A builder of food-packing lines needs a servo motor with its drive built in. Its lines are long, and a separate drive for every axis fills cabinets and needs a motor cable each. Here one hybrid cable brings DC power, control power and network to a unit and passes on to the next.

The motors stand close together on a metal machine plate and are washed down daily. The machine offers no cooling air or water. An aisle runs behind them, so cables leave from the top, toward the shaft or out to the side. Fitters set the unit's address from the top with hand tools, and read five status lights from the aisle. A stopped line costs far more than a motor, so this is a premium product, but it must be repairable. No holding brake is needed.

The maker builds motors and drives. Its casting and moulding tools must open in one straight pull, and assembly is by hand.

| Need | Target or limit |
|---|---|
| Volume | 3,000 a year |
| Torque | 4.9 N m continuous at stall, 13.12 N m peak |
| Speed, power | 4,500 rpm at most; 1.4 kW at 4,000 rpm |
| Supply | 400 V class DC bus, up to 747 V; 24 A passed on |
| Connectors | M23 hybrid in and out; M12, five-pole, for inputs |
| Mounting | IEC 60072 FF115, pilot 95 j6 |
| Shaft end | 19 k6 × 40 mm, smooth, M6 centre thread |
| Radial load | 500 N at mid shaft end, 1,000 rpm, 20,000 h |
| Length behind mounting face | 285 mm |
| Height with connectors | 155 mm |
| Width, cables led forward | 112 mm |
| Mass | 6.5 kg |
| Surroundings | IP66, 40 °C air |
| Position | absolute over many turns, 18 bits a turn |
| Safety | torque off by network, SIL 3 |

---

**What the numbers ask for**

Three cases size the unit.

- **Heat:** 4.9 N m at stall, in 40 °C air, with no fan.
- **Torque:** 13.12 N m through every joint from shaft to flange.
- **Radial load:** 500 N acts 20 mm out on the shaft. With bearing centres 18 and 108.5 mm behind the mounting face, the front one carries 500 × 128.5 / 90.5 = 710 N and the rear one 210 N.

**Where the drive can sit, and how the torque is made**

| Choice | Taken | Also weighed | Why it loses |
|---|---|---|---|
| Place of the electronics | Behind the motor | On top or beside it | Motor and connectors take about 143 of 155 mm in height, and the motor 100 of 112 mm in width. About 12 mm is left; the power module alone is 11 mm high |
| Torque | Rotor on the output shaft | Smaller motor with a 3:1 gear | 4,500 rpm out means 13,500 rpm inside, or 1,125 Hz with five pole pairs, plus gear play |
| Stator | Star of teeth in a separate yoke ring | One-piece core, wound through the bore | Near the bore, neighbouring coils are 0.6 mm apart, copper to copper, which leaves a winding needle no lane |
| Motor casing | Extrusion between two castings | Cast housing | At 1° of draft, a bore 98 mm long needs 1.7 mm a side turned off at its narrow end |

**Getting 4.9 N m from an 86 mm core**

The stator has 12 teeth and the rotor 10 poles. The star's teeth are joined at the bore by bridges 0.4 mm thick, so the bore is punched as one piece. Finished coils go on from outside and the yoke slides over them.

Each coil has 59 turns of 0.8 mm wire. Hot, the motor gives 1.18 N m per ampere, so 4.2 A makes 4.96 N m. The winding then loses 3 × 4.2² × 1.18 Ω × 1.33 (hot) = 83 W. Peak current is 15 A rms, or 21 A at the crest, within the module's 25 A. Without saturation it would make 17.7 N m, which leaves room for saturation above the 13.12 asked.

At 4,500 rpm the motor generates 1.26 / 3 × 471 × √3 = 343 V between lines. A 540 V bus can supply 540 / √2 = 382 V.

At 4,000 rpm the stator's flux alternates at 333 Hz, so its sheets are 0.35 mm; 0.5 mm would double the eddy loss. The rotor's flux hardly changes, so 0.5 mm serves there. Twenty magnets in two rows are glued to flats and banded to 50 mm, which leaves 0.5 mm of air.

**A shaft that is loaded, heated and washed**

A 6005 in the flange is held both ways and sets the shaft's position. A 6202 in the transition slides as the shaft grows, under a 120 N wave spring. With about 11 kN of rating, the front bearing lasts (11,000 / 710)³ = 3,700 million turns, or 62,000 h at 1,000 rpm.

The lip seal goes in from the front. It and its boss lie 1.5 mm behind the shaft's shoulder, so a hub pushed home clears them.

Four M4 screws hold each casting to the housing, 51.7 mm from the axis. At 2 kN each and 0.15 friction they hold 62 N m against 13.12.

**Getting rid of 110 W without air**

The drive adds an estimated 25 to 30 W. The casing has about 0.1 m² of skin; at 10 W/m²K and 39 K above the air it sheds about 40 W. The flange must carry the rest into the machine plate.

The power module sits on a 6 mm aluminium spreader, pasted to the 8 mm floor of the box. Two beads of gap filler take the supply board's heat to the side walls. They end on tape of PTFE-coated glass cloth, 0.13 mm thick, so that they slide out with the boards; on bare walls they would have to be cut. Box and motor are bolted metal to metal, because the drive's heat also leaves by the flange.

**Keeping 747 V from the logic**

The power board has 8 mm of bare laminate between the bus side and the logic. Only an isolated converter and six twin optocouplers cross it. The supply board above makes the low voltages and switches the network; the control board on top carries the address switches, under three sealed caps in the roof.

For safe torque off, two processors each hold a release: one gates the three high switches, the other the three low ones. One failed channel cannot keep the motor driven.

**Passing 24 A on**

Two bought M23 elbows, rated 28 A, stand 32 mm apart on the roof. The lugs of both lie back to back on one terminal per pole, so the chain's current does not cross the board. The DC+ lug has an M3 eye and cannot go over the M4 screw of DC−.

Phase and thermistor leads cross the partition in one grommet; the encoder pair runs separately. Sockets and terminals face an open end of the box. Loops round the encoder let the box come 45 mm back to reach them.

**Pieces and how 3,000 a year are made**

| Piece | Material | Process and what it asks |
|---|---|---|
| Front flange, transition | A356 | Gravity die-cast, turned; draft along the shaft |
| Stator housing, electronics box | 6063-T6 | Extruded, sawn, then bored or milled; constant section |
| Rear cover | A380 | Die-cast, faced, drilled |
| Shaft | C45 | Turned, hardened under the seal, ground |
| Star and yoke sheets | M270-35A | Stamped, bonded |
| Rotor sheets | M400-50A | Stamped, bonded |
| Balance plates, switch caps | Brass C360 | Turned from bar |
| Tooth insulators | PBT-GF30 V0 | Moulded |
| Indicator lenses | PC | Moulded, bonded in |
| Heat spreader | 6063-T6 | Sawn flat bar, drilled through |
| Insulating liners | PC V0 film | Die-cut |
| Five boards | FR4 | Etched, placed, soldered |

Bearings, encoder, connectors, module, magnets, seals, release tape, warning sign and screws are bought.

**Building it, and opening it again**

1. Push the coils onto the star, add yoke and phase ring, impregnate, and glue the stator into the warm housing.
2. Press the rotor together, then glue, band and balance it.
3. Fit the front bearing and rotor to the flange, guide the stator over, and add transition and encoder.
4. Stick the release tape to the walls of the box and screw the connectors on. Slide the board stack in 1 mm above its paste until its pin meets a stop, and set it down.
5. Join the plugs, bolt the box on, close the cover, and fit seal and caps.

For service, four small screws free the cover and four long ones behind it free the box. With its leads and floor screws undone, the board stack then slides out to the rear; it goes back on fresh paste and filler. The shaft seal changes from the front.

**Check**

| Target | Verdict |
|---|---|
| 3,000 a year | Not shown: the processes suit it, but tooling is not costed and the hours of hand assembly have to be worked out |
| Tools open in one straight pull | Met as drawn: each casting and moulding draws along one line, with at least 0.55° of draft on deep walls |
| 4.9 N m continuous | To be tested: 4.96 N m at 4.2 A leaves 0.06 N m for friction. At stall one phase can carry the crest, 5.9 A, and lose 55 W of the 83, so its temperature has to be worked out; see also heat below |
| 13.12 N m peak | To be tested for saturation |
| 4,500 rpm; 1.4 kW | Voltage suffices unloaded; power to be tested |
| 747 V; 24 A passed on | To be tested: the part ratings suffice, but connectors and 2.5 mm² leads carry 24 A inside a hot case |
| Connectors, cable directions | Met for the M23 cables: each elbow swings 236° with its neighbour turned aside. The M12 socket points up and needs an angled plug |
| Flange and shaft end | Met: four 10 mm holes on 115 mm, pilot 95 j6; smooth end 19 k6 × 40 mm with M6 thread |
| 500 N, 20,000 h | Met for the bearings, 62,000 h; grease life to be tested |
| Length 285 mm | Met, 255.6 mm |
| Height 155 mm | Met, 137.5 mm |
| Width 112 mm | Met, 100.3 mm |
| Mass 6.5 kg | Met, 5.85 kg |
| IP66 | To be tested |
| 40 °C air | To be tested; about 70 W must enter the machine plate, whose size and temperature the line's builder must be asked for |
| 18 bits, many turns | Met by the encoder |
| Address from the top, five lights behind | Met: three slotted caps in the roof, five lenses in the rear cover |
| SIL 3 | To be tested and certified |
| Repairable | Met: the shaft seal, the whole box and the boards change with hand tools. Even if the two beads, each 32 × 3.6 mm, stuck to their tape at 0.2 N/mm², a pull of 46 N would free the boards. The stator is glued in, so stator and housing are stocked as one spare, which eight M4 screws release once box, encoder and the plugs on the motor's leads are off |
| Premium price | Not costed |

Heat is the weak spot. I estimate the case at 79 °C and the supply board at 90 °C, good to about 8 K. The release tape accounts for about 5 K of that: 0.13 mm at 0.2 W/m K resists as much as 1.3 mm of the filler. Industrial network switches are commonly rated to 85 °C, which the board exceeds, so this one is a type rated to 105 °C. It keeps 15 K, or 7 K at the hot end of the estimate. The case is also too hot to touch. That comes of a short, closed body with no fan, and it stays open: whether a guard can stand between case and aisle is still to be settled with the line's builder. A heat run with the tape in place comes before release.

A hot-surface sign on the rear cover faces the aisle. The manual must tell the line's builder to keep the case out of reach from there, and fitters and cleaners to let it cool first.

design.py (build123d, millimetres) builds the pieces and their assembly, and ends with product, the parts list, where each made piece names the folder of its shop programs. Its other words: bodies: what moves as one, the first standing still; joins: how the copies of a body hold; joints: a tree, each at 0 in the pose drawn; after: joints that move first; holds_by: the pair that keeps a setting, or hand, or load; cables: drawn only; order: each copy with the way it comes from, and how far; show: about six seconds of the product at work; stands: false if it is held, hung or bolted down; mounted: what a wall, door or bench holds; comes_out: pulls right out; carries: the load of its use; yearly: how many are made in a year; spec: the ratings, loads, sizes and flows of such a product; drives: what moves each axis; tools: tool points with their payload. Part 1 of 3:

FILE: design.py
"""Integrated servo motor and drive: 115 mm frame, 4.9 N m, 400 V class, IP66.

x runs along the shaft from the mounting face; y and heights count from the shaft's axis.
Pieces that lie on the axis are built along their own z and laid down by on_axis().
"""
import math
from functools import cache

from build123d import *


# ---- Stations along the axis
FLANGE_T = 10.2
HOUSING_L = 98.2
TRANSITION_L = 46.6
BOX_L = 93.5
COVER_T = 7
HOUSING_END = -FLANGE_T - HOUSING_L
BOX_FRONT = HOUSING_END - TRANSITION_L
BOX_END = BOX_FRONT - BOX_L

# ---- Castings and seals
STOCK, COVER_STOCK = 1, 0.5  # on faces that are machined
DRAFT_OUT, DRAFT_IN = 1, 2  # degrees
CAST_R = 1.5                # inside corners
LEAD_IN = 0.5               # chamfer on seats and spigots
CORD, GLAND_W, GLAND_DEPTH = 1.5, 2, 1.15  # O-rings, squeezed 23%
SPIGOT_L, SPIGOT_WALL, SPIGOT_PLAY, SPIGOT_GLAND = 7, 4, 0.08, 3.5
DOWEL_D, DOWEL_L, DOWEL_DEPTH = 3, 8, 4.5
DOWEL_GRIP, DOWEL_PLAY = 0.02, 0.2         # pressed into a reamed hole, free in the drilled one opposite
CLEAR, M4_WELL = {2.5: 2.9, 3: 3.4, 4: 4.5}, 7.6  # clearance holes and counterbore
PITCH = {2.5: 0.45, 3: 0.5, 4: 0.7, 6: 1}  # coarse threads

# ---- Front flange: IEC 60072 FF115
FRAME = 98.3
FLANGE_R = 5
BOLT_CIRCLE, BOLT_HOLE = 115, 10
PILOT_D, PILOT_H, PILOT_WALL = 95, 2.9, 4  # 95 j6
BULGE_H, BULGE_R = 1, 7
AXIS_Z = FRAME / 2 + BULGE_H
WEB_FRONT, WEB_BACK = -4, -8.5
SEAL_D, SEAL_W, SEAL_BOSS_D, SEAL_STOP_D = 40, 7, 48, 36
SEAL_FACE = -1.5                           # seal and boss stay behind a hub that bears on the shaft's shoulder
SEAL_FLOOR = SEAL_FACE - SEAL_W
HUB_D, HUB_END = 56, -28
RIB_T, RIB_END, RIBS = 3, -15, 6

# ---- Bearings, their circlips (groove diameter, groove width, thickness) and spring
FRONT_BEARING, FRONT_SEAT = (25, 47, 12), -12  # 6005
REAR_BEARING, REAR_SEAT = (15, 35, 11), -103   # 6202
FRONT_END, REAR_END = FRONT_SEAT - FRONT_BEARING[2], REAR_SEAT - REAR_BEARING[2]
ABUTMENT_D, ABUTMENT_H = 42, 0.8  # the shoulder touches the outer ring only
BORE_CLIP, FRONT_CLIP, REAR_CLIP = (49.5, 2, 1.75), (23.9, 1.3, 1.2), (14.3, 1.1, 1)  # DIN 472, DIN 471
BORE_GROOVE = FRONT_END + 0.2  # its front flank, hidden by the bearing
REAR_PLAY = 0.02  # the rear bearing floats
WAVE_L, WAVE_FREE, WAVE_T, WAVE_ID, WAVE_OD, WAVES = 2, 3, 0.4, 27.6, 34.4, 4  # 120 N of preload

# ---- Stator housing
SHOULDER = 32               # walls and floors of the four corner channels
CHANNEL_R, BACK_R = 8, 4
MID_RIB, OUTER_RIB = 9.5, 21.3
GROOVE_FLOOR = (45.2, 41.3)  # at the middle rib and at the outer rib
TIE_OUT, TIE_ALONG = 44.3, 26.7
TIES = [(s * TIE_OUT, TIE_ALONG) for s in (1, -1)] + [(s * TIE_ALONG, -TIE_OUT) for s in (1, -1)]  # the lower two
TIE_L, TIE_THREAD, TIE_WELL = 20, 16, 4.6  # M4 screws from both ends
CLOCK_PIN = (TIE_ALONG, TIE_OUT)
FRONT_BORE = 84

# ---- Stator: a star of 12 teeth, which takes the wound coils from outside, in a yoke ring
# 59 turns a tooth give 1.26 N m an ampere cold and 1.18 hot; a phase has 1.18 ohms cold and loses 28 W hot at 4.2 A.
STATOR_D, STATOR_BORE, STATOR_PLAY = 86, 51, 0.12
SHEET, SHEETS, STACK_FRONT = 0.35, 146, -38.5
STATOR_STEEL = "electrical steel M270-35A"  # with bonding varnish, which also insulates the sheets
STACK_L = SHEET * SHEETS
STACK_END = STACK_FRONT - STACK_L
SLOTS, TOOTH_W, TOOTH_TIP, SLOT_FLOOR, TOOTH_END, YOKE_PLAY = 12, 7, 26.5, 38, 39.2, 0.03
BRIDGE_W, BRIDGE_T = 3.2, 0.4  # joins two tooth tips, and saturates under load
BOBBIN_WALL, BOBBIN_CROWN, BOBBIN_H, BOBBIN_DRAFT, CHEEK = 1.1, 4, 9.3, 0.55, (0.9, 13, 7.5)
PAPER_T, PAPER_PLAY, PAPER_LAP, PAPER_FLAP = 0.25, 0.05, 3, 7  # a liner stands so far beyond the iron, and its flap between two coils
WIRE_D, TURNS, COIL_BUILD, TAIL_AT = 0.8, 59, 4.8, (35, 4)     # six layers hold 12, 11, 12, 11, 8 and 5 turns
BEAD_D, BEAD_T, BEAD_AT, BEAD_COILS = 3.4, 2, (5.2, 4.9), (1, 3, 4)  # a thermistor on the end turns of each phase
RING_D, RING_BORE, RING_SEAT = 83, 53, STACK_END - BOBBIN_H

# ---- Rotor: 10 poles in two rows
ROTOR_SHEET, ROTOR_SHEET_COUNT = 0.5, 102
ROTOR_STEEL = "electrical steel M400-50A"  # with bonding varnish
ROTOR_L = ROTOR_SHEET * ROTOR_SHEET_COUNT
ROTOR_END = STACK_FRONT - ROTOR_L
POLES, MAGNET_SEAT, MAGNET_W, MAGNET_R, ROTOR_CORE_D = 10, 21, 12.4, 24.7, 45.2
MAGNET_L, MAGNET_GAP, BAND_T = 25, 0.2, 0.3  # two magnets leave 0.4 to each balance plate
ROTOR_SEAT_D, ROTOR_PLAY, KEY_W, KEY_DEPTH = 22, 0.06, 4, 1.4
PLATE_D, PLATE_T, PLATE_HUB_D, PLATE_L, PLATE_GRIP = 48, 3, 29, 8, 0.05

# ---- Shaft: IEC 60072 end 19 k6 x 40 with an M6 centre thread, and a square shoulder flush with the mounting face
SHAFT_D, SHAFT_L, SHAFT_THREAD, CENTRE_D = 19, 40, 16, 8
COLLAR_D, STEP_D, SHAFT_END, JOURNAL_GRIP = 29, 19, -119, 0.01
SOCKET_D, SOCKET_L, SOCKET_THREAD = 8, 6, 17                    # takes the encoder's hub

# ---- Transition
EAR_T, COLLAR_TOP = 12.9, 48.2
WEDGE_START, WEDGE_TOP, WEDGE_LOW, CHINE = 19.6, 22.5, -28, -31.7
SCOOP_END = 44.6
WALL_FRONT, WALL_BACK = REAR_END - WAVE_L, -120.5  # the partition
REAR_HUB_D, WALL_HOLE_D, PAD_D, PAD_H = 44, 24, 9, 1.5  # two pads carry the encoder's spring
ENCODER_SEAT = WALL_BACK - PAD_H
ENCODER_D, ENCODER_L, ENCODER_HUB_L = 36, 25, 16
TETHER_T, TETHER_W, TETHER_TAB, TETHER_GAP = 0.2, 1.2, 7, 1.2  # the spring: 2 N a mm along the shaft, 45 across it
ENCODER_CIRCLE, ENCODER_BOSS_D, ENCODER_BOSS_H, ENCODER_THREAD = 45, 8, 6, 7
GROMMET_AT, GROMMET_D, GROMMET_BORE = (0, 31.5), 9, 7
HEADROOM = (3, -0.6)  # its room is this much higher and lower than that of the box
GUSSET = 6            # across the lower corners of its room; it leaves 3.6 of wall at each dowel
KEELS, KEEL_PITCH = 3, 16                                      # ribs underneath

# ---- Electronics box; across it, heights count from its own centre
BOX_W, BOX_RISE = 79.5, 4.75
BEVEL_H, BEVEL_W = 15, 2.5
ROOF, FLOOR = BOX_RISE + BOX_W / 2, BOX_RISE - BOX_W / 2
ROOM_LONG, ROOM_SHORT, ROOM_R = (35, 19.25), (25, 31.75), 4  # a cross of two rectangles
CEILING, DECK = BOX_RISE + ROOM_SHORT[1], BOX_RISE - ROOM_SHORT[1]
SEAL_RUN, SEAL_CORNER, SEAL_R = (37.3, 36.75), 9.5, 5
BOX_SCREW, BOX_SCREW_L, BOX_SCREW_BITE = (31, 25.25), 90, 8
BOX_DOWELS = [(s * 26, -32.75) for s in (1, -1)]
RAIL_H, RAIL_PLAY, STOP_D, STOP_DEPTH = 3, 0.4, 6, 2.7       # two rails guide the spreader, and a groove stops its pin
EARTH_AT, EARTH_RIB, EARTH_THREAD = (-2.5, 30.25), 8, 9      # a rib under the roof takes the earth screw
FLOOR_WELL_D, FLOOR_WELL = 8.2, 4.2                          # sinks a floor screw and its washer
COVER_SCREW, COVER_WELL, COVER_GRIP = (33.8, 36), 5, 3.5
COVER_WALL = 2.8

# ---- Indicators, on the bevel of the rear cover
FACET_START, FACET_DEPTH, FACET_TIP = -21.6, 3.7, 34
FIELDS, FIELD_PITCH, FIELD_GAP = 5, 8.3, 0.4
FACET_SLOPE = FACET_DEPTH / (BOX_W / 2 + FACET_START)
LENS_T, PIPE_AT, PIPE_D, PIPE_HOLE, PIPE_END = 1.2, -27, 3.4, 4, -1.6
LENS_GATE, LENS_GATE_D = 0.9, 0.9  # a pin gate on the tip of the light pipe, so far off its axis
LAMP_BOARD, LAMP_SCREWS, LAMP_THREAD = (-31, -12, 18.6), [(-16, s * 14) for s in (1, -1)], 4.3
SIGN_W, SIGN_T, SIGN_AT = 30, 0.1, (9, 0)  # the hot-surface sign, on the flat of the cover beside the bevel

# ---- Hybrid elbows: M23 x 1, quarter-turn lock, on a 19.8 screw square
ELBOW_X, ELBOW_Y = -171.8, 16
BASE_W, BASE_H, BASE_EAR, BASE_SCREWS, BASE_BOW = 25.8, 10, 3, 19.8, 130
ELBOW_D, NECK_D, ELBOW_AXIS, ELBOW_TOP, ELBOW_FLAT, ELBOW_FRONT, ELBOW_BACK = 28, 25, 27.8, 41.3, (12, 15), 25, 12.6
BARREL_D, BARREL_END = 23, 49
SLEEVE_D, SLEEVE_START, SLEEVE_END, SLEEVE_FLAT, SLEEVE_GRIP = 28.6, 30, 57.5, (10.6, 15), 17.5
SWIVEL_D, ELBOW_WAY, INSERT_D, INSERT_START, INSERT_L = 20, 17, 19, 24, 14
PIN_L, GUARD_D, GUARD_BORE, GUARD_L = 7, 5.4, 4.2, 10  # collars keep a finger off the bus pins (IPXXB)

# ---- Input socket: M12 x 1, A-coded, 5 pins (IEC 61076-2-101)
M12_AT = (-238, -5)
M12_BASE, M12_T, M12_SCREWS, M12_H = 20, 3, 14, 15
M12_PORT, M12_TAIL = 10, 7

# ---- Caps over the address switches
CAP_D, CAP_H, CAP_PITCH, CAP_FIRST, CAP_Y = 10.8, 2.6, 11, -219, -14.6
CAPS = [(CAP_FIRST + k * CAP_PITCH, CAP_Y) for k in range(3)]
CAP_SLOT = (6, 1.5, 1)  # as wide as the smallest end mill
CAP_THREAD, CAP_THREAD_PITCH, CAP_SHANK, CAP_SEAT_D, CAP_SEAT = 6, 0.75, 8, 8, 2.6
CAP_COLLAR_D, CAP_COLLAR, CAP_ROOT, CAP_RELIEF, CAP_LEAD_IN = 7.8, 2.3, 4.9, 1.5, 0.3
CAP_GLAND_D, CAP_GLAND_W, CAP_GLAND, CAP_CORD = 6.4, 1.3, 1.05, 1  # the O-ring is stretched into it and comes off with the cap

# ---- Electronics, stacked on a heat spreader
STACK_REAR, BOARD_T, BOARD_W, BOARD_R = -241, 1.6, 67, 2
STACK_LIFT = 1  # it goes in so far above the floor, and is then set down on its paste
SPREADER = (85, 40, 6)
POWER_L, SUPPLY_L, CONTROL_L, CONTROL_W, TONGUE_L, TONGUE_W = 77, 68, 59, 48, 82, 13
POST_Y, POST_X, POST_L, POST_STUD = 16.5, (4, 52), (12, 22, 10), 5
SPREADER_TOP = DECK + SPREADER[2]
POWER_Z = SPREADER_TOP + POST_L[0]
SUPPLY_Z = POWER_Z + BOARD_T + POST_L[1]
CONTROL_Z = SUPPLY_Z + BOARD_T + POST_L[2]
# Places on the spreader and the boards count from the middle of their rear edge.
POSTS = [(x, s * POST_Y) for x in POST_X for s in (1, -1)]
FLOOR_SCREWS = [(x, s * 16) for x in (20, 68) for s in (1, -1)]
BOND_SCREW, STOP_PIN, STOP_PIN_OUT = (80.5, -9), (4, 0), 2
MODULE_X, MODULE, MODULE_BASE, MODULE_BODY_L, MODULE_SCREWS, DRIVER_WAY = 44, (64, 26, 11), 5, 46, 54, 6
POWER_PINS = [(MODULE_X + 9 * k, -7.5) for k in range(-2, 3)]
SIGNAL_PINS = [(MODULE_X - 18 + 2 * k, y) for k in range(8) for y in (9, 11)]
BARRIER = (14, 22)  # no copper between the logic and the bus side of the power board
CONVERTER, CONVERTER_AT, CONVERTER_PINS = (22, 7.5, 12.5), (13.5, -27.5), (1, 2, 6, 7)  # the pins that its SIP 7 case has
FILM_T, FILLER = 0.5, (14, 46, 1)  # beads of gap filler: from, to, and how far they lap over the board's edge
RELEASE_T, RELEASE_LAP = 0.13, 2   # tape on the wall behind each bead, and how far it goes beyond the bead's ends
CAPACITOR, CAPACITOR_PITCH, CAPACITORS = (31.5, 11, 21), 27.5, [(41, s * 26) for s in (1, -1)]
FUSE, FUSE_X, FUSE_PITCH = (6.3, 32), 45, 38
FUSE_LEADS = [(FUSE_X + s * FUSE_PITCH / 2, 0) for s in (1, -1)]
HOLE = {"power": 1.5, "signal": 0.9, "plug": 1.4, "lead": 1.2, "wire": 1.6, "terminal": 1.6, "tail": 1.05}  # plated
# The bus is bolted: each terminal takes the lugs of both elbows, so that the chain's current passes from lug to lug.
# A lug of DC+ does not go over the screw of DC-, which keys the pair.
TERMINAL, TERMINAL_FACE, TERMINAL_EYE, TERMINAL_PINS = (7, 8, 10), 75, 6, (4.6, 5)
TERMINALS = {"DC+": (24, 3, (-15, -15)), "DC-": (9.5, 4, (-20, 0))}  # place across, thread, and the lean of each elbow's lug
SUPPORT = (73.5, (TERMINALS["DC+"][0] + TERMINALS["DC-"][0]) / 2)  # a nylon standoff holds the board between the terminals
LUG_T, LUG_D, LUG_NECK, LUG_BARREL, LUG_L, FLAG_H = 0.8, 7.6, 7, 4.6, 15, 6.5
EARTH_LUGS, BOND_LEAN = (-70, 70), 50  # degrees from plumb
# Sockets, by the middle of their mouths. All face an open end of the box and are plugged by a straight push.
MOTOR_PLUG, SENSOR_PLUG, INPUT_PLUG, LAMP_PLUG = (70.5, -21.9), (TONGUE_L - 0.8, 0), (0.8, 0), (3.5, 7)
CONTROL_PLUGS, DATA_PLUGS = [(SUPPLY_L, s * 26.5) for s in (-1, 1)], [(SUPPLY_L - 0.8, s * 14) for s in (-1, 1)]
# Their poles and pitch; width, depth and height of the header; how far behind the mouth its pins are; length and height of the plug outside it
MOTOR_SOCKET = (3, 7.62, (22.9, 12, 8.6), 10, (14.5, 15))
CONTROL_SOCKET = (2, 3, (9.7, 9.9, 4.4), 8.9, (7, 5.6))
DATA_SOCKET = INPUT_SOCKET = (5, 1.25, (9.5, 4.1, 4.25), 0, (2.6, 4.25))
SENSOR_SOCKET = (4, 1.25, (8.25, 4.1, 4.25), 0, (2.6, 4.25))
GATE_HEADER, LINK_HEADER, HEADER_POLES, SOCKET_H = (10, -2.5), (28, 19), 10, 4.5
PROCESSORS, PROCESSOR_H = [(28, 4), (47, 4)], 1.6  # one for each release of safe torque off
NETWORK_SWITCH = (45, 0)


# ---------------------------------------------------------------- sketches and helpers

def lean(height, degrees):
    return height * math.tan(math.radians(degrees))


def polar(radius, degrees):
    return radius * math.cos(math.radians(degrees)), radius * math.sin(math.radians(degrees))


def four(x, y):
    return [(x, y), (-x, y), (-x, -y), (x, -y)]


def both_sides(half):
    """An outline from its +x half, given from the bottom up."""
    return half + [(-x, *rest) for x, *rest in reversed(half)]


def all_round(quarter):
    """An outline from its first quarter."""
    return both_sides([(x, -y, *r) for x, y, *r in reversed(quarter)] + quarter)


def outline(corners, plane=Plane.XY):
    """A sketch through corners (x, y) or (x, y, radius)."""
    with BuildSketch(plane) as sketch:
        with BuildLine():
            Polyline(*[c[:2] for c in corners], close=True)
        make_face()
        for radius in sorted({c[2] for c in corners if len(c) > 2}):
            spots = [Vector(c[:2]) for c in corners if c[2:] == (radius,)]
            fillet([v for v in sketch.vertices() if any((Vector(v) - s).length < 1e-6 for s in spots)], radius)
    return sketch.sketch


def turn(profile, mode=Mode.ADD):
    """Revolves a profile of (radius, z) about z."""
    revolve(outline(profile, Plane.XZ), Axis.Z, mode=mode)


def level(z):
    return Plane.XY.offset(z)


def drill(plane, spots, d, depth, point=True):
    """Holes that enter the plane from its +z side, with the drill's point."""
    tip = depth + (lean(d / 2, 20) if point else 0)
    with BuildPart() as hole:
        turn([(0, 0), (d / 2, 0), (d / 2, -depth), (0, -tip)])
    add([plane.location * Pos(x, y) * hole.part for x, y in spots], mode=Mode.SUBTRACT)


def tap_drill(d, pitch=None):
    return round(d - (pitch or PITCH[d]), 2)


def tap(plane, spots, d, depth):
    """Blind threads, drilled two pitches deeper."""
    drill(plane, spots, d, depth, point=False)
    drill(plane, spots, tap_drill(d), depth + 2 * PITCH[d])


def behind(z):
    """The face at z that looks to the rear; places on it are (x, -y)."""
    return Plane((0, 0, z), x_dir=(1, 0, 0), z_dir=(0, 0, -1))


def flipped(spots):
    return [(x, -y) for x, y in spots]


def spigot(d, root, way):
    """A spigot with its O-ring gland, from the root to the tip."""
    r, gland = (d - SPIGOT_PLAY) / 2, d / 2 - GLAND_DEPTH
    near, far = SPIGOT_GLAND - GLAND_W / 2, SPIGOT_GLAND + GLAND_W / 2
    steps = [(r, 0), (r, near), (gland, near), (gland, far), (r, far), (r, SPIGOT_L - LEAD_IN), (r - LEAD_IN, SPIGOT_L)]
    return [(x, root + way * z) for x, z in steps]


# ---------------------------------------------------------------- front flange

def flange_outline(z, inset):
    half = FRAME / 2 - inset
    with BuildSketch(level(z)) as sketch:
        RectangleRounded(2 * half, 2 * half, FLANGE_R - inset)
        reach = FRAME / 2 + BULGE_H - BULGE_R
        with Locations(*four(reach, TIE_ALONG), *four(TIE_ALONG, reach)):
            Circle(BULGE_R - inset)
    return sketch.sketch


@cache
def flange_casting():
    front, back, tip = STOCK, -FLANGE_T - STOCK, -FLANGE_T - SPIGOT_L - STOCK
    pilot, ring, seat = PILOT_D / 2 + STOCK, FRONT_BORE / 2 + STOCK, FRONT_BEARING[1] / 2 - STOCK
    seal, stop, draft = SEAL_D / 2 - STOCK, SEAL_STOP_D / 2 - STOCK, 0.3
    with BuildPart() as casting:
        loft([flange_outline(back, 0), flange_outline(front, lean(front - back, 1.5))], ruled=True)
        Cylinder(PILOT_D / 2 - 2, 3 * FLANGE_T, mode=Mode.SUBTRACT)
        turn([(stop, SEAL_FLOOR + STOCK), (seal - draft, SEAL_FLOOR + STOCK), (seal, SEAL_FACE + STOCK), (SEAL_BOSS_D / 2, SEAL_FACE + STOCK),
              (SEAL_BOSS_D / 2 + draft, WEB_FRONT, CAST_R), (PILOT_D / 2 - PILOT_WALL - draft, WEB_FRONT, CAST_R),
              (PILOT_D / 2 - PILOT_WALL + draft, PILOT_H + STOCK), (pilot - draft, PILOT_H + STOCK), (pilot, front),
              (pilot, back), (ring + draft, back), (ring, tip), (FRONT_BORE / 2 - SPIGOT_WALL + draft, tip),
              (FRONT_BORE / 2 - SPIGOT_WALL - draft, WEB_BACK, CAST_R), (HUB_D / 2 + 2 * draft, WEB_BACK, CAST_R),
              (HUB_D / 2, HUB_END - STOCK), (seat, HUB_END - STOCK), (seat - 2 * draft, FRONT_SEAT - STOCK),
              (stop + draft, FRONT_SEAT - STOCK)])
        with BuildSketch(level(WEB_BACK + 1)):
            with PolarLocations((HUB_D / 2 + FRONT_BORE / 2 - SPIGOT_WALL) / 2, RIBS):
                Rectangle(14, RIB_T)
        extrude(amount=RIB_END - WEB_BACK - 1, taper=DRAFT_IN)
        with BuildSketch(level(front)):
            with PolarLocations(BOLT_CIRCLE / 2, 4, 45):
                Circle(BOLT_HOLE / 2 - STOCK)
        extrude(amount=back - front, taper=DRAFT_IN, mode=Mode.SUBTRACT)
    return casting.part


def make_front_flange():
    seat, clip, rim = FRONT_BEARING[1] / 2, BORE_CLIP[0] / 2, FRAME
    air = (HUB_D / 2 + FRONT_BORE / 2 - SPIGOT_WALL) / 2
    with BuildPart() as flange:
        add(flange_casting())
        turn([(SEAL_D / 2, SEAL_FLOOR), (SEAL_D / 2, SEAL_FACE - LEAD_IN), (SEAL_D / 2 + LEAD_IN, SEAL_FACE), (air, SEAL_FACE), (air, PILOT_H),
              (PILOT_D / 2 - LEAD_IN, PILOT_H), (PILOT_D / 2, PILOT_H - LEAD_IN), (PILOT_D / 2, 0), (rim, 0), (rim, -FLANGE_T),
              *spigot(FRONT_BORE, -FLANGE_T, -1), (air, -FLANGE_T - SPIGOT_L), (air, HUB_END),
              (seat + LEAD_IN, HUB_END), (seat, HUB_END + LEAD_IN),
              (seat, BORE_GROOVE - BORE_CLIP[1]), (clip, BORE_GROOVE - BORE_CLIP[1]), (clip, BORE_GROOVE), (seat, BORE_GROOVE),
              (seat, FRONT_SEAT), (ABUTMENT_D / 2, FRONT_SEAT), (ABUTMENT_D / 2, FRONT_SEAT + ABUTMENT_H),
              (SEAL_STOP_D / 2, FRONT_SEAT + ABUTMENT_H), (SEAL_STOP_D / 2, SEAL_FLOOR)], Mode.INTERSECT)
        with PolarLocations(BOLT_CIRCLE / 2, 4, 45):
            Hole(BOLT_HOLE / 2)
        with Locations(*TIES):
            CounterBoreHole(CLEAR[4] / 2, M4_WELL / 2, TIE_WELL)
        drill(behind(-FLANGE_T), flipped([CLOCK_PIN]), DOWEL_D + DOWEL_PLAY, DOWEL_DEPTH + 1)
    return flange.part


# ---------------------------------------------------------------- stator housing

def housing_corners():
    edge = FRAME / 2
    return all_round([(edge, MID_RIB, 1), (GROOVE_FLOOR[0], MID_RIB, 1.5), (GROOVE_FLOOR[1], OUTER_RIB, 1.5), (edge, OUTER_RIB, 0.6),
                      (edge, SHOULDER, 0.6), (SHOULDER, SHOULDER, CHANNEL_R), (SHOULDER, edge, BACK_R)])


def make_stator_housing():
    front, rear, step = FRONT_BORE / 2, STATOR_D / 2, STACK_FRONT + FLANGE_T
    with BuildPart() as housing:
        extrude(outline(housing_corners()), HOUSING_L, dir=(0, 0, -1))
        with Locations(*TIES):
            Hole(tap_drill(4) / 2)
        drill(Plane.XY, TIES, 4, TIE_THREAD, point=False)
        drill(behind(-HOUSING_L), flipped(TIES), 4, TIE_THREAD, point=False)
        turn([(0, 0), (front + LEAD_IN, 0), (front, -2 * LEAD_IN), (front, step), (rear, step),
              (rear, 2 * LEAD_IN - HOUSING_L), (rear + LEAD_IN, -HOUSING_L), (0, -HOUSING_L)], Mode.SUBTRACT)
        drill(Plane.XY, [CLOCK_PIN], DOWEL_D - DOWEL_GRIP, DOWEL_DEPTH + 1)
        drill(behind(-HOUSING_L), flipped([CLOCK_PIN]), DOWEL_D - DOWEL_GRIP, DOWEL_DEPTH + 1)
    return housing.part


# ---------------------------------------------------------------- transition

def box_corners(inset=0):
    half = BOX_W / 2 - inset
    return all_round([(half, BOX_W / 2 - BEVEL_H), (half - BEVEL_W, half, 0.5)])


def room_corners(inset):
    """The encoder's room. A gusset fills each lower corner, where a dowel goes in."""
    (wide, low), (narrow, high) = [(x - inset, y - inset) for x, y in (ROOM_LONG, ROOM_SHORT)]
    top, bottom = HEADROOM[0] + high, HEADROOM[1] - high
    side = [(narrow - GUSSET, bottom), (narrow, bottom + GUSSET), (narrow, -low), (wide, -low), (wide, low), (narrow, low), (narrow, top)]
    return [(x, y, ROOM_R) for x, y in raised(both_sides(side))]


def seal_corners():
    x, y = SEAL_RUN
    return all_round([(x, y - SEAL_CORNER, SEAL_R), (x - SEAL_CORNER, y, SEAL_R)])


def encoder_screws():
    return [(s * ENCODER_CIRCLE / 2, 0) for s in (1, -1)]


def raised(spots):
    """Places on the box, counted from the shaft's axis."""
    return [(x, y + BOX_RISE) for x, y in spots]


@cache
def scoops():
    """The upper corner channels, which run out in a round end."""
    centre, top, far = SHOULDER + CHANNEL_R, FRAME / 2, FRAME
    run = SCOOP_END - CHANNEL_R
    wall = [(SHOULDER, SHOULDER, CHANNEL_R - 0.2), (SHOULDER, top, BACK_R), (SHOULDER - 2 * BACK_R, top), (SHOULDER - 2 * BACK_R, far)]
    with BuildPart() as end:
        turn([(0, SHOULDER), *[(centre - x, *rest) for x, *rest in wall], (0, far)])
        split(bisect_by=Plane.YZ, keep=Keep.BOTTOM)
        split(bisect_by=Plane.XZ, keep=Keep.BOTTOM)
    with BuildPart() as scoop:
        extrude(outline([(far, SHOULDER), *wall, (far, far)], level(-run)), run + far, dir=(0, 0, 1))
        add(Pos(centre, 0, -run) * Rot(-90, 0, 0) * end.part)
    right = scoop.part.rotate(Axis((centre, centre, 0), (1, -1, 0)), DRAFT_OUT * math.sqrt(2))
    return [right, right.mirror(Plane.YZ)]


@cache
def transition_blank():
    """The casting before its scoops."""
    front, back = STOCK, -TRANSITION_L - STOCK
    side, edge = BOX_W / 2, FRAME / 2
    wall_front, wall_back = WALL_FRONT - HOUSING_END, WALL_BACK - HOUSING_END
    ring, seat, tip, draft = STATOR_D / 2, REAR_BEARING[1] / 2 - STOCK, SPIGOT_L + STOCK, 0.3

    def body(z):
        grow = lean(z + TRANSITION_L, DRAFT_OUT)
        roof = COLLAR_TOP + (COLLAR_TOP - ROOF) * z / TRANSITION_L
        return outline(both_sides([(side - BEVEL_W + grow, FLOOR - grow), (side + grow, CHINE - grow),
                                   (side + grow, ROOF - BEVEL_H), (side - BEVEL_W + grow, roof)]), level(z))

    def collar(z):
        less = lean(front - z, DRAFT_OUT)
        return outline(both_sides([(SHOULDER - less, less - edge, BACK_R), (SHOULDER - less, less - SHOULDER, CHANNEL_R),
                                   (edge - less, less - SHOULDER, 0.6), (edge - less, SHOULDER + 1)]), level(z))

    def wedge(z, out, low, root):
        """low: its lower edge outside; root: the same inside the body."""
        return outline(both_sides([(side - 3, root), (out, low), (out, WEDGE_TOP - lean(front - z, DRAFT_OUT))]), level(z))

    with BuildPart() as casting:
        loft([body(back), body(front)], ruled=True)
        loft([collar(-EAR_T), collar(front)], ruled=True)
        knee, ear = lean(front + WEDGE_START, DRAFT_OUT), lean(front + EAR_T, DRAFT_OUT)
        loft([wedge(1 - TRANSITION_L, side - 0.3, CHINE + 0.5, CHINE - 0.5), wedge(-WEDGE_START, edge - knee, WEDGE_LOW, CHINE - 1),
              wedge(-EAR_T, edge - ear, 0.8 - SHOULDER, CHINE - 0.2)], ruled=True)
        for k in range(KEELS):
            x = (k - (KEELS - 1) / 2) * KEEL_PITCH
            loft([outline([(x - w, FLOOR + 2), (x - w, low), (x + w, low), (x + w, FLOOR + 2)], level(z))
                  for z, w, low in ((2 - TRANSITION_L, RIB_T / 2 - 0.3, FLOOR + 1), (-EAR_T, RIB_T / 2 + 0.3, 1 - edge))], ruled=True)
        # the encoder's room
        loft([outline(room_corners(inset), level(z)) for z, inset in ((back, 0), (wall_back, lean(wall_back - back, DRAFT_IN)))],
             ruled=True, mode=Mode.SUBTRACT)
        # the spigot, the room for the end turns, the bearing's hub and the encoder's pads
        turn([(0, front), (ring + STOCK + draft, front), (ring + STOCK, tip), (0, tip)])
        with BuildSketch(level(wall_back)):
            with Locations(*encoder_screws()):
                Circle(PAD_D / 2)
        extrude(amount=-PAD_H - STOCK, taper=DRAFT_IN)
        turn([(REAR_HUB_D / 2, tip), (REAR_HUB_D / 2 + 2 * draft, wall_front, CAST_R),
              (ring - SPIGOT_WALL - draft, wall_front, CAST_R), (ring - SPIGOT_WALL + draft, tip)], Mode.SUBTRACT)
        turn([(0, tip), (seat + draft, tip), (seat - draft, wall_front + STOCK), (WALL_HOLE_D / 2 - STOCK, wall_front + STOCK),
              (WALL_HOLE_D / 2 - STOCK - draft, wall_back), (0, wall_back)], Mode.SUBTRACT)
        with BuildSketch(level(wall_front - 1)):
            with Locations(*encoder_screws()):
                Circle(ENCODER_BOSS_D / 2)
        extrude(amount=ENCODER_BOSS_H + 1, taper=DRAFT_IN)
    return casting.part


@cache
def transition_casting():
    with BuildPart() as casting:
        add(transition_blank())
        add(scoops(), mode=Mode.SUBTRACT)
    return casting.part


def make_transition():
    seat, floor, pad = (REAR_BEARING[1] + REAR_PLAY) / 2, WALL_FRONT - HOUSING_END, ENCODER_SEAT - HOUSING_END
    with BuildPart() as transition:
        add(transition_casting())
        turn([(FRAME, 0), *spigot(STATOR_D, 0, 1), (seat + LEAD_IN, SPIGOT_L), (seat, SPIGOT_L - LEAD_IN), (seat, floor),
              (WALL_HOLE_D / 2, floor), (WALL_HOLE_D / 2, -TRANSITION_L), (FRAME, -TRANSITION_L)], Mode.INTERSECT)
        drill(behind(pad - 2 * STOCK), encoder_screws(), PAD_D + 1, 2 * STOCK, point=False)
        drill(Plane.XY, TIES, CLEAR[4], EAR_T + 0.5, point=False)
        drill(Plane.XY, [CLOCK_PIN], DOWEL_D + DOWEL_PLAY, DOWEL_DEPTH + 1)
        drill(level(floor + 2), [GROMMET_AT], GROMMET_D, 2 + floor - pad, point=False)
        tap(behind(pad), flipped(encoder_screws()), 3, ENCODER_THREAD)
        tap(behind(-TRANSITION_L), flipped(raised(four(*BOX_SCREW))), 4, BOX_SCREW_BITE + 1.5)
        drill(behind(-TRANSITION_L), flipped(raised(BOX_DOWELS)), DOWEL_D + DOWEL_PLAY, DOWEL_DEPTH + 1)
    return transition.part


# ---------------------------------------------------------------- electronics box and cover

BOX_TOP = Plane((0, BOX_W / 2, 0), x_dir=(0, 0, 1), z_dir=(0, 1, 0))      # places on it are (x, y) from the box's front
BOX_UNDER = Plane((0, -BOX_W / 2, 0), x_dir=(0, 0, 1), z_dir=(0, -1, 0))  # and here (x, -y)
ELBOWS = [(ELBOW_X, -ELBOW_Y), (ELBOW_X, ELBOW_Y)]
ELBOW_SCREWS = [(x + u, y + v) for x, y in ELBOWS for u, v in four(BASE_SCREWS / 2, BASE_SCREWS / 2)]
INPUT_SCREWS = [(M12_AT[0] + u, M12_AT[1] + v) for u, v in four(M12_SCREWS / 2, M12_SCREWS / 2)]
ROOF_T, ROOF_THREAD = ROOF - CEILING, 5.8
COVER_THREAD = 8


def on_box(spots, origin=0):
    return [(x + origin - BOX_FRONT, y) for x, y in spots]


def box_room():
    """The room, with a rail on each side of the spreader and the earth rib under the roof."""
    (wide, low), (narrow, high) = ROOM_LONG, ROOM_SHORT
    rail, (y, z), r = SPREADER[1] / 2 + RAIL_PLAY, EARTH_AT, EARTH_RIB / 2
    side = [(rail, -high, 0.4), (rail, RAIL_H - high, 1), (narrow, RAIL_H - high, 2), (narrow, -low, ROOM_R), (wide, -low, ROOM_R),
            (wide, low, ROOM_R), (narrow, low, ROOM_R), (narrow, high, ROOM_R)]
    rib = [(y + r, high, 1), (y + r, z - r, r - 0.5), (y - r, z - r, r - 0.5), (y - r, high, 1)]
    return side + rib + both_sides(side)[len(side):]


STOP_AT, STOP_L = (STOP_PIN[1], STOP_D / 2 - STOP_DEPTH - ROOM_SHORT[1]), STACK_REAR + STOP_PIN[0] + DOWEL_D / 2 - BOX_END
PORT_DEPTH = BOX_W / 2 - EARTH_AT[1] + EARTH_RIB / 2 + 0.5  # through roof and rib


def make_electronics_box():
    with BuildPart() as box:
        extrude(outline(box_corners()), BOX_L, dir=(0, 0, -1))
        extrude(outline(box_room()), BOX_L, dir=(0, 0, -1), mode=Mode.SUBTRACT)
        with Locations(*four(*BOX_SCREW)):
            Hole(CLEAR[4] / 2)
        for end, spots in ((Plane.XY, BOX_DOWELS), (behind(-BOX_L), flipped(BOX_DOWELS))):
            with BuildSketch(end):
                offset(outline(seal_corners()), GLAND_W / 2)
                offset(outline(seal_corners()), -GLAND_W / 2, mode=Mode.SUBTRACT)
            extrude(amount=-GLAND_DEPTH, mode=Mode.SUBTRACT)
            drill(end, spots, DOWEL_D - DOWEL_GRIP, DOWEL_DEPTH + 1)
        drill(behind(-BOX_L), four(*BOX_SCREW), M4_WELL, BOX_L - BOX_SCREW_L + BOX_SCREW_BITE, point=False)
        tap(behind(-BOX_L), four(*COVER_SCREW), 2.5, COVER_THREAD)
        drill(behind(-BOX_L), flipped([STOP_AT]), STOP_D, STOP_L, point=False)
        tap(Plane.XY, [EARTH_AT], 4, EARTH_THREAD)
        drill(BOX_TOP, on_box(ELBOWS), ELBOW_WAY, ROOF_T + ROOM_R, point=False)
        tap(BOX_TOP, on_box(ELBOW_SCREWS), 3, ROOF_THREAD)
        drill(BOX_TOP, on_box([M12_AT]), M12_PORT, PORT_DEPTH)
        tap(BOX_TOP, on_box(INPUT_SCREWS), 2.5, ROOF_THREAD)
        drill(BOX_TOP, on_box(CAPS), CAP_THREAD, ROOF_T + 1)
        drill(BOX_TOP, on_box(CAPS), CAP_SEAT_D, CAP_SEAT, point=False)
        with Locations(*[BOX_TOP.location * Pos(x, y) for x, y in on_box(CAPS)]):
            Cone(CAP_SEAT_D / 2, CAP_SEAT_D / 2 + CAP_LEAD_IN, CAP_LEAD_IN, align=(Align.CENTER, Align.CENTER, Align.MAX), mode=Mode.SUBTRACT)
        drill(BOX_UNDER, flipped(on_box(FLOOR_SCREWS, STACK_REAR)), CLEAR[4], ROOF_T + 1)
        drill(BOX_UNDER, flipped(on_box(FLOOR_SCREWS, STACK_REAR)), FLOOR_WELL_D, FLOOR_WELL, point=False)
    return box.part


def facet(y):
    """How far the bevel's surface lies from the cover's joint face."""
    return -COVER_T + (FACET_START - y) * FACET_SLOPE


def fields():
    return [(k - (FIELDS - 1) / 2) * FIELD_PITCH for k in range(FIELDS)]


@cache
def cover_hollow():
    """It keeps clear of the bevel, the dowels and the heads of the cover screws."""
    near, wide, (narrow, high), low = FACET_START + 2, ROOM_LONG[0], (ROOM_SHORT[0] - 3, ROOM_SHORT[1]), ROOM_LONG[1] + 7
    corners = [(near, -high), (narrow, -high), (narrow, -low), (wide, -low), (wide, low), (narrow, low), (narrow, high), (near, high)]
    with BuildPart() as hollow:
        extrude(outline([(*c, 2.5) for c in corners], level(COVER_STOCK)), COVER_T + COVER_STOCK - COVER_WALL, dir=(0, 0, -1), taper=2 * DRAFT_IN)
        fillet(hollow.edges().group_by(Axis.Z)[0], 1)
    return hollow.part


@cache
def cover_casting():
    half, side, far = FIELDS * FIELD_PITCH / 2, -BOX_W / 2, 4
    taper = (FACET_TIP - half) / (FACET_START - side)
    with BuildPart() as casting:
        loft([outline(box_corners(lean(-z, 1.5)), level(z)) for z in (COVER_STOCK, -COVER_T)], ruled=True)
        # the bevel, which fades out toward both corners
        loft([outline([(-half - run * taper, -COVER_T), (-half, facet(FACET_START - run)), (half, facet(FACET_START - run)),
                       (half + run * taper, -COVER_T), (half + run * taper, -COVER_T - 1), (-half - run * taper, -COVER_T - 1)],
                      Plane.YZ.offset(FACET_START - run)) for run in (0.1, FACET_START - side + far)], ruled=True, mode=Mode.SUBTRACT)
        # the bed of the lenses
        loft([outline([(-half - lean(z, DRAFT_IN), facet(y) + LENS_T - z) for z in (0, far)] + [(half + lean(z, DRAFT_IN), facet(y) + LENS_T - z) for z in (far, 0)],
                      Plane.YZ.offset(y)) for y in (FACET_START, side - 1)], ruled=True, mode=Mode.SUBTRACT)
        add(cover_hollow(), mode=Mode.SUBTRACT)
        with BuildSketch(level(COVER_WALL - COVER_T - 0.5)):
            with Locations(*LAMP_SCREWS):
                Circle(4.5)
        extrude(amount=COVER_T + COVER_STOCK - COVER_WALL + 0.5, taper=2 * DRAFT_IN)
    return casting.part


def make_rear_cover():
    with BuildPart() as cover:
        add(cover_casting())
        split(bisect_by=Plane.XY, keep=Keep.BOTTOM)
        drill(Plane.XY, four(*COVER_SCREW), CLEAR[2.5], COVER_T)
        drill(behind(-COVER_T), four(*COVER_SCREW), COVER_WELL, COVER_T - COVER_GRIP, point=False)
        drill(Plane.XY, [(PIPE_AT, y) for y in fields()], PIPE_HOLE, COVER_T)
        drill(Plane.XY, BOX_DOWELS, DOWEL_D + DOWEL_PLAY, DOWEL_DEPTH + 0.5)
        tap(Plane.XY, LAMP_SCREWS, 2.5, LAMP_THREAD)
    return cover.part


def make_indicator_lens():
    inner, outer, half = FACET_START - 0.2, 0.2 - BOX_W / 2, (FIELD_PITCH - FIELD_GAP) / 2
    with BuildPart() as lens:
        extrude(outline([(y - PIPE_AT, facet(y) + t) for y, t in ((inner, 0), (outer, 0), (outer, LENS_T), (inner, LENS_T))], Plane.XZ), half, both=True)
        with BuildSketch(level(facet(PIPE_AT) + LENS_T / 2)):
            Circle(PIPE_D / 2)
        extrude(amount=PIPE_END - facet(PIPE_AT) - LENS_T / 2, taper=DRAFT_IN)
    return lens.part


def make_warning_sign():
    with BuildPart() as sign:
        extrude(outline([(*polar(SIGN_W / math.sqrt(3), a), 2) for a in (-30, 90, 210)]), SIGN_T, dir=(0, 0, -1))
    return sign.part


def make_switch_cap():
    head, crest, root, collar, gland = CAP_D / 2, CAP_THREAD / 2, CAP_ROOT / 2, CAP_COLLAR_D / 2, CAP_GLAND_D / 2
    start, low, high = -CAP_COLLAR - CAP_RELIEF, -CAP_GLAND - CAP_GLAND_W / 2, CAP_GLAND_W / 2 - CAP_GLAND
    with BuildPart() as cap:
        turn([(0, -CAP_SHANK), (crest - LEAD_IN, -CAP_SHANK), (crest, LEAD_IN - CAP_SHANK), (crest, start), (root, start), (root, -CAP_COLLAR),
              (collar, -CAP_COLLAR), (collar, low), (gland, low), (gland, high), (collar, high), (collar, 0),
              (head, 0), (head, CAP_H - LEAD_IN), (head - LEAD_IN, CAP_H), (0, CAP_H)])
        with BuildSketch(level(CAP_H)):
            SlotOverall(*CAP_SLOT[:2], rotation=90)
        extrude(amount=-CAP_SLOT[2], mode=Mode.SUBTRACT)
    return cap.part


# ---------------------------------------------------------------- shaft and rotor

def shaft_profile():
    """The outside, from the drive end to the encoder end."""
    end, front, rear = SHAFT_D / 2, (FRONT_BEARING[0] + JOURNAL_GRIP) / 2, (REAR_BEARING[0] + JOURNAL_GRIP) / 2
    collar, seat, step = COLLAR_D / 2, ROTOR_SEAT_D / 2, STEP_D / 2
    stop, last = STACK_FRONT + PLATE_L, ROTOR_END - PLATE_L
    return [(end - LEAD_IN, SHAFT_L), (end, SHAFT_L - LEAD_IN), (end, 0), (front - LEAD_IN, 0), (front, -2 * LEAD_IN),
            (front, FRONT_SEAT + FRONT_CLIP[1]), (FRONT_CLIP[0] / 2, FRONT_SEAT + FRONT_CLIP[1]), (FRONT_CLIP[0] / 2, FRONT_SEAT), (front, FRONT_SEAT),
            (front, FRONT_END), (collar, FRONT_END), (collar, stop), (seat, stop), (seat, last + LEAD_IN), (seat - LEAD_IN, last),
            (step, last), (step, REAR_SEAT), (rear, REAR_SEAT),
            (rear, REAR_END), (REAR_CLIP[0] / 2, REAR_END), (REAR_CLIP[0] / 2, REAR_END - REAR_CLIP[1]), (rear, REAR_END - REAR_CLIP[1]),
            (rear, SHAFT_END + LEAD_IN), (rear - LEAD_IN, SHAFT_END)]


KEYWAY = (ROTOR_END - PLATE_L - KEY_W / 2, STACK_FRONT + KEY_W / 2)  # centres of its two ends


def make_shaft():
    with BuildPart() as shaft:
        turn([(0, SHAFT_L), *shaft_profile(), (0, SHAFT_END)])
        tap(level(SHAFT_L), [(0, 0)], 6, SHAFT_THREAD)
        turn([(0, SHAFT_L), (CENTRE_D / 2, SHAFT_L), (0, SHAFT_L - lean(CENTRE_D / 2, 60))], Mode.SUBTRACT)
        tap(behind(SHAFT_END), [(0, 0)], 4, SOCKET_THREAD)
        turn([(0, SHAFT_END), (SOCKET_D / 2 + 0.3, SHAFT_END), (SOCKET_D / 2, SHAFT_END + lean(0.3, 60)), (SOCKET_D / 2, SHAFT_END + SOCKET_L),
              (0, SHAFT_END + SOCKET_L)], Mode.SUBTRACT)
        with BuildSketch(Plane.YZ.offset(ROTOR_SEAT_D / 2 - KEY_DEPTH)):
            with Locations((0, sum(KEYWAY) / 2)):
                SlotCenterToCenter(KEYWAY[1] - KEYWAY[0], KEY_W, rotation=90)
        extrude(amount=KEY_DEPTH, mode=Mode.SUBTRACT)
    return shaft.part


def make_balance_plate():
    bore = (ROTOR_SEAT_D - PLATE_GRIP) / 2
    with BuildPart() as plate:
        turn([(bore + LEAD_IN, 0), (PLATE_D / 2, 0), (PLATE_D / 2, PLATE_T - LEAD_IN), (PLATE_D / 2 - LEAD_IN, PLATE_T), (PLATE_HUB_D / 2, PLATE_T, 0.8),
              (PLATE_HUB_D / 2, PLATE_L - LEAD_IN), (PLATE_HUB_D / 2 - LEAD_IN, PLATE_L), (bore + LEAD_IN, PLATE_L), (bore, PLATE_L - LEAD_IN), (bore, LEAD_IN)])
    return plate.part


def make_rotor_lamination():
    with BuildPart() as lamination:
        with BuildSketch():
            Circle(ROTOR_CORE_D / 2)
            with PolarLocations(MAGNET_SEAT, POLES):
                Rectangle(4, MAGNET_W + 0.1, align=(Align.MIN, Align.CENTER), mode=Mode.SUBTRACT)
            Circle((ROTOR_SEAT_D + ROTOR_PLAY) / 2, mode=Mode.SUBTRACT)
            with Locations((ROTOR_SEAT_D / 2 - KEY_DEPTH + 0.2, 0)):
                Rectangle(KEY_DEPTH, KEY_W - 0.1, align=(Align.MIN, Align.CENTER))
        extrude(amount=ROTOR_SHEET)
    return lamination.part


def make_magnet():
    with BuildPart() as magnet:
        Cylinder(MAGNET_R, MAGNET_L, align=(Align.CENTER, Align.CENTER, Align.MIN))
        with Locations((MAGNET_SEAT, 0, 0)):
            Box(MAGNET_R, MAGNET_W, ROTOR_L, align=(Align.MIN, Align.CENTER, Align.MIN), mode=Mode.INTERSECT)
    return magnet.part


def tube(bore, d, length, start=0):
    turn([(bore / 2, start), (d / 2, start), (d / 2, start + length), (bore / 2, start + length)])


def make_magnet_band():
    with BuildPart() as band:
        tube(2 * MAGNET_R, 2 * (MAGNET_R + BAND_T), ROTOR_L)
    return band.part


# ---------------------------------------------------------------- stator

def round_stator(half):
    """An outline from its points beside one tooth, which lies along +x."""
    tooth = [complex(x, -y) for x, y in reversed(half)] + [complex(x, y) for x, y in half]
    return [(p.real, p.imag) for k in range(SLOTS) for p in (q * complex(*polar(1, 360 / SLOTS * k)) for q in tooth)]


def star_corners(end=TOOTH_END):
    """The teeth with their tips, and the notch behind each bridge."""
    slot = complex(*polar(1, 180 / SLOTS))
    lip = (TOOTH_TIP - BRIDGE_W / 2 * slot.imag) / slot.real
    notch = [complex(r, -BRIDGE_W / 2) * slot for r in (lip, STATOR_BORE / 2 + BRIDGE_T)]
    return round_stator([(end, TOOTH_W / 2), (TOOTH_TIP, TOOTH_W / 2), *[(p.real, p.imag) for p in notch]])


def yoke_corners():
    """The floors of the slots, with a notch for the end of each tooth."""
    side = TOOTH_W / 2 + YOKE_PLAY
    corners = round_stator([(TOOTH_END + YOKE_PLAY, side), (SLOT_FLOOR, side), (SLOT_FLOOR, lean(SLOT_FLOOR, 180 / SLOTS))])
    return [corner for k, corner in enumerate(corners) if k % 6]


def make_stator_lamination():
    with BuildPart() as lamination:
        with BuildSketch():
            add(outline(star_corners()))
            Circle(STATOR_BORE / 2, mode=Mode.SUBTRACT)
        extrude(amount=SHEET)
    return lamination.part


def make_yoke_lamination():
    with BuildPart() as lamination:
        with BuildSketch():
            Circle((STATOR_D - STATOR_PLAY) / 2)
            add(outline(yoke_corners()), mode=Mode.SUBTRACT)
        extrude(amount=SHEET)
    return lamination.part


POST = (SLOT_FLOOR, TOOTH_END - 0.1, TOOTH_W - 0.4)  # the insulator's outer post passes through the notch of the yoke


def insulator_hollow():
    with BuildPart() as hollow:
        with BuildSketch():
            with Locations(((TOOTH_TIP + SLOT_FLOOR) / 2, 0)):
                RectangleRounded(SLOT_FLOOR - TOOTH_TIP - 1, TOOTH_W - 2 * BOBBIN_WALL, 0.5)
        extrude(amount=BOBBIN_CROWN - BOBBIN_WALL, taper=DRAFT_OUT)
    return hollow.part


def make_tooth_insulator():
    """A saddle for the end turns, which lies on the end of a tooth."""
    inner, outer = TOOTH_TIP - CHEEK[0] / 2, (POST[0] + POST[1]) / 2
    with BuildPart() as insulator:
        for x, thick, wide, high in ((inner, *CHEEK), (outer, POST[1] - POST[0], POST[2], BOBBIN_H)):
            with BuildSketch():
                with Locations((x, 0)):
                    Rectangle(thick, wide)
            extrude(amount=high, taper=BOBBIN_DRAFT)
        saddle = both_sides([(POST[2] / 2 - 0.1, 0), (POST[2] / 2 - 0.1 - lean(BOBBIN_CROWN, BOBBIN_DRAFT), BOBBIN_CROWN, 1)])
        extrude(outline(saddle, Plane.YZ.offset(inner)), outer - inner, dir=(1, 0, 0))
        with BuildSketch():  # as wide as the tooth where the liners lap over it
            with Locations(((inner + outer) / 2, 0)):
                Rectangle(outer - inner, TOOTH_W)
        extrude(amount=PAPER_LAP, taper=BOBBIN_DRAFT)
        add(insulator_hollow(), mode=Mode.SUBTRACT)
    return insulator.part

def coil_side(wall=0):
    """One side of a coil in its slot, grown by a wall; it ends short of the slot's middle."""
    gap, half = PAPER_PLAY + PAPER_T - wall, 180 / SLOTS
    near, far, flank = TOOTH_TIP + gap, SLOT_FLOOR - gap, TOOTH_W / 2 + gap
    top, short = flank + COIL_BUILD + 2 * wall, gap / math.cos(math.radians(half))
    return [(near, flank), (far, flank), (far, top), ((top + short) / lean(1, half), top), (near, lean(near, half) - short)]


def make_slot_liner():  # folded round one side of a coil and lapped in the free corner of the slot; the lap is not drawn
    inside, outside = coil_side(), coil_side(PAPER_T)
    with BuildPart() as liner:
        with BuildSketch():
            add(outline(outside))
            add(outline(inside), mode=Mode.SUBTRACT)
        extrude(amount=STACK_L / 2 + PAPER_LAP, both=True)
        extrude(outline([*inside[3:], *outside[:2:-1]]), STACK_L / 2 + PAPER_FLAP, both=True)
    return liner.part


def make_thermistor():
    with BuildPart() as bead:
        Cylinder(BEAD_D / 2, BEAD_T, align=(Align.CENTER, Align.CENTER, Align.MIN))
        fillet(bead.edges().sort_by(Axis.Z)[-1], BEAD_T / 3)
    return bead.part


def make_coil():  # wound on a mandrel over its two insulators and two liners; wire and resin as one solid
    (_, core), _, *edge = coil_side()
    length = STACK_L + 2 * BOBBIN_CROWN
    with BuildPart() as coil:
        for x, y in edge:
            with BuildSketch(Plane.YZ.offset(x)):
                RectangleRounded(2 * y, length + 2 * (y - core), y - core + 1)
        loft(ruled=True)
        with BuildSketch(Plane.YZ):
            RectangleRounded(2 * core, length, 1)
        extrude(amount=SLOT_FLOOR, mode=Mode.SUBTRACT)
        with BuildSketch(level(-length / 2 - 1)):
            with Locations(TAIL_AT, (TAIL_AT[0], -TAIL_AT[1])):
                Circle(WIRE_D / 2)
        extrude(amount=-(BOBBIN_H - BOBBIN_CROWN + BOARD_T - 0.2))
    return coil.part


def coil_tails():
    """Both ends of each coil, on the phase ring."""
    spread = math.degrees(math.atan2(TAIL_AT[1], TAIL_AT[0]))
    return [polar(math.hypot(*TAIL_AT), 360 / SLOTS * k + s * spread) for k in range(SLOTS) for s in (-1, 1)]


PHASE_PADS = [polar(29.5, 90 + 15 * k) for k in (-1, 0, 1)]


def make_phase_ring():
    with BuildPart() as ring:
        tube(RING_BORE, RING_D, BOARD_T)
        with Locations(*coil_tails()):
            Hole(HOLE["tail"] / 2)
        with Locations(*PHASE_PADS):
            Hole(HOLE["wire"] / 2)
    return ring.part


# ---------------------------------------------------------------- bearings, seals and encoder (bought)

def bearing_ring(size, outer):
    """The outer ring carries the seals and the row of balls, which runs in the inner ring's groove."""
    bore, d, width = size
    race, ball = bore + 0.32 * (d - bore), 0.29 * (d - bore)
    with BuildPart() as ring:
        if outer:
            tube(race + 0.1, d, width)
        else:
            tube(bore, race, width)
        chamfer([e for e in ring.edges().filter_by(GeomType.CIRCLE) if abs(2 * e.radius - (d if outer else bore)) < 0.01], 0.6)
        with Locations((0, 0, width / 2)):
            Torus((bore + d) / 4, ball / 2 + (0 if outer else 0.02), mode=Mode.ADD if outer else Mode.SUBTRACT)
    return ring.part


def make_front_bearing_outer():
    return bearing_ring(FRONT_BEARING, True)


def make_front_bearing_inner():
    return bearing_ring(FRONT_BEARING, False)


def make_rear_bearing_outer():
    return bearing_ring(REAR_BEARING, True)


def make_rear_bearing_inner():
    return bearing_ring(REAR_BEARING, False)


def circlip(clip, width):
    """A retaining ring in its groove; a negative width grows inward."""
    r, way = clip[0] / 2, math.copysign(1, width)
    with BuildPart() as ring:
        with BuildSketch():
            with Locations((-way * abs(width) / 5, 0) if width > 0 else (0, 0)):
                Circle(r + max(width, 0))
            with Locations((0, 0) if width > 0 else (-width / 5, 0)):
                Circle(r + min(width, 0), mode=Mode.SUBTRACT)
            eyes = [polar(r + 0.55 * width, s * math.degrees(abs(width) / r)) for s in (1, -1)]
            with Locations(*eyes):
                Circle(0.55 * abs(width) - 0.02)
                Circle(abs(width) / 4, mode=Mode.SUBTRACT)
            Rectangle(2 * r, abs(width), align=(Align.MIN, Align.CENTER), mode=Mode.SUBTRACT)
        extrude(amount=clip[2])
    return ring.part


def make_bore_circlip():
    return circlip(BORE_CLIP, -4.2)


def make_front_circlip():
    return circlip(FRONT_CLIP, 3)


def make_rear_circlip():
    return circlip(REAR_CLIP, 2.6)


def make_wave_spring():
    steps, inner, outer = 8 * WAVES, WAVE_ID / 2, WAVE_OD / 2

    def section(k):
        z = (WAVE_L - WAVE_T) * (1 - math.cos(2 * math.pi * WAVES * k / steps)) / 2
        return outline([(inner, z), (outer, z), (outer, z + WAVE_T), (inner, z + WAVE_T)], Plane.XZ.rotated((0, 0, 360 * k / steps)))

    with BuildPart() as spring:
        loft([section(k) for k in range(steps)], ruled=True)
    return spring.part


def make_shaft_seal():
    lip, r = FRONT_BEARING[0] / 2, SEAL_D / 2
    with BuildPart() as seal:
        turn([(r, -0.1), (r + 0.1, -1), (r + 0.1, 0.8 - SEAL_W), (r - 0.4, -SEAL_W), (r - 1.8, -SEAL_W), (r - 1.8, -1.8), (lip + 2, -1.8),
              (lip + 2, -4), (lip + 2.8, -4.8), (lip + 2, -6.2), (lip + 0.8, -6.2), (lip, -5.4), (lip, -5), (lip + 0.9, -2.6),
              (lip + 0.9, -1.9), (lip + 0.2, -1.2), (lip + 1, -0.1)])
    return seal.part


@cache
def o_ring(bore, cord):
    with BuildPart() as ring:
        Torus((bore + cord) / 2, cord / 2)
    return ring.part


def spigot_ring(d):
    """As it sits: stretched by under one per cent, between the floor of its gland and the bore."""
    return o_ring(d - GLAND_DEPTH - CORD, CORD)


def make_flange_o_ring():
    return spigot_ring(FRONT_BORE)


def make_transition_o_ring():
    return spigot_ring(STATOR_D)


def make_elbow_o_ring():
    return o_ring(20, CORD)


def make_input_o_ring():
    return o_ring(12, CORD)


def make_cap_o_ring():
    return o_ring((CAP_GLAND_D + CAP_SEAT_D) / 2 - CAP_CORD, CAP_CORD)


def make_box_o_ring():
    """A round O-ring of 85 x 1.5, as it lies in the groove of the box."""
    path = outline(seal_corners()).face().outer_wire()
    with BuildPart() as ring:
        with BuildSketch(Plane(path @ 0, z_dir=path % 0)):
            Circle(CORD / 2)
        sweep(path=path)
    return ring.part


def make_grommet():
    wall, bore, neck = WALL_FRONT - WALL_BACK, GROMMET_BORE / 2, GROMMET_D / 2
    with BuildPart() as grommet:
        turn([(bore, -1.2), (neck + 0.7, -1.2, 0.5), (neck + 0.7, 0), (neck, 0), (neck, wall), (neck + 0.7, wall), (neck + 0.7, wall + 1.2, 0.5), (bore, wall + 1.2)])
    return grommet.part


def make_encoder():
    """It rides on the shaft by its own bearings; two lands on its face are riveted to the spring."""
    face, r = -TETHER_T - TETHER_GAP, ENCODER_D / 2
    with BuildPart() as encoder:
        turn([(6, face), (r, face), (r, -ENCODER_L, 1.5), (4.5, -ENCODER_L), (4.5, 1 - ENCODER_HUB_L), (6, 1 - ENCODER_HUB_L)])
        with BuildSketch(level(face)):
            with PolarLocations(r - 3, 2, 90):
                Rectangle(4, TETHER_TAB)
        extrude(amount=TETHER_GAP)
    return encoder.part
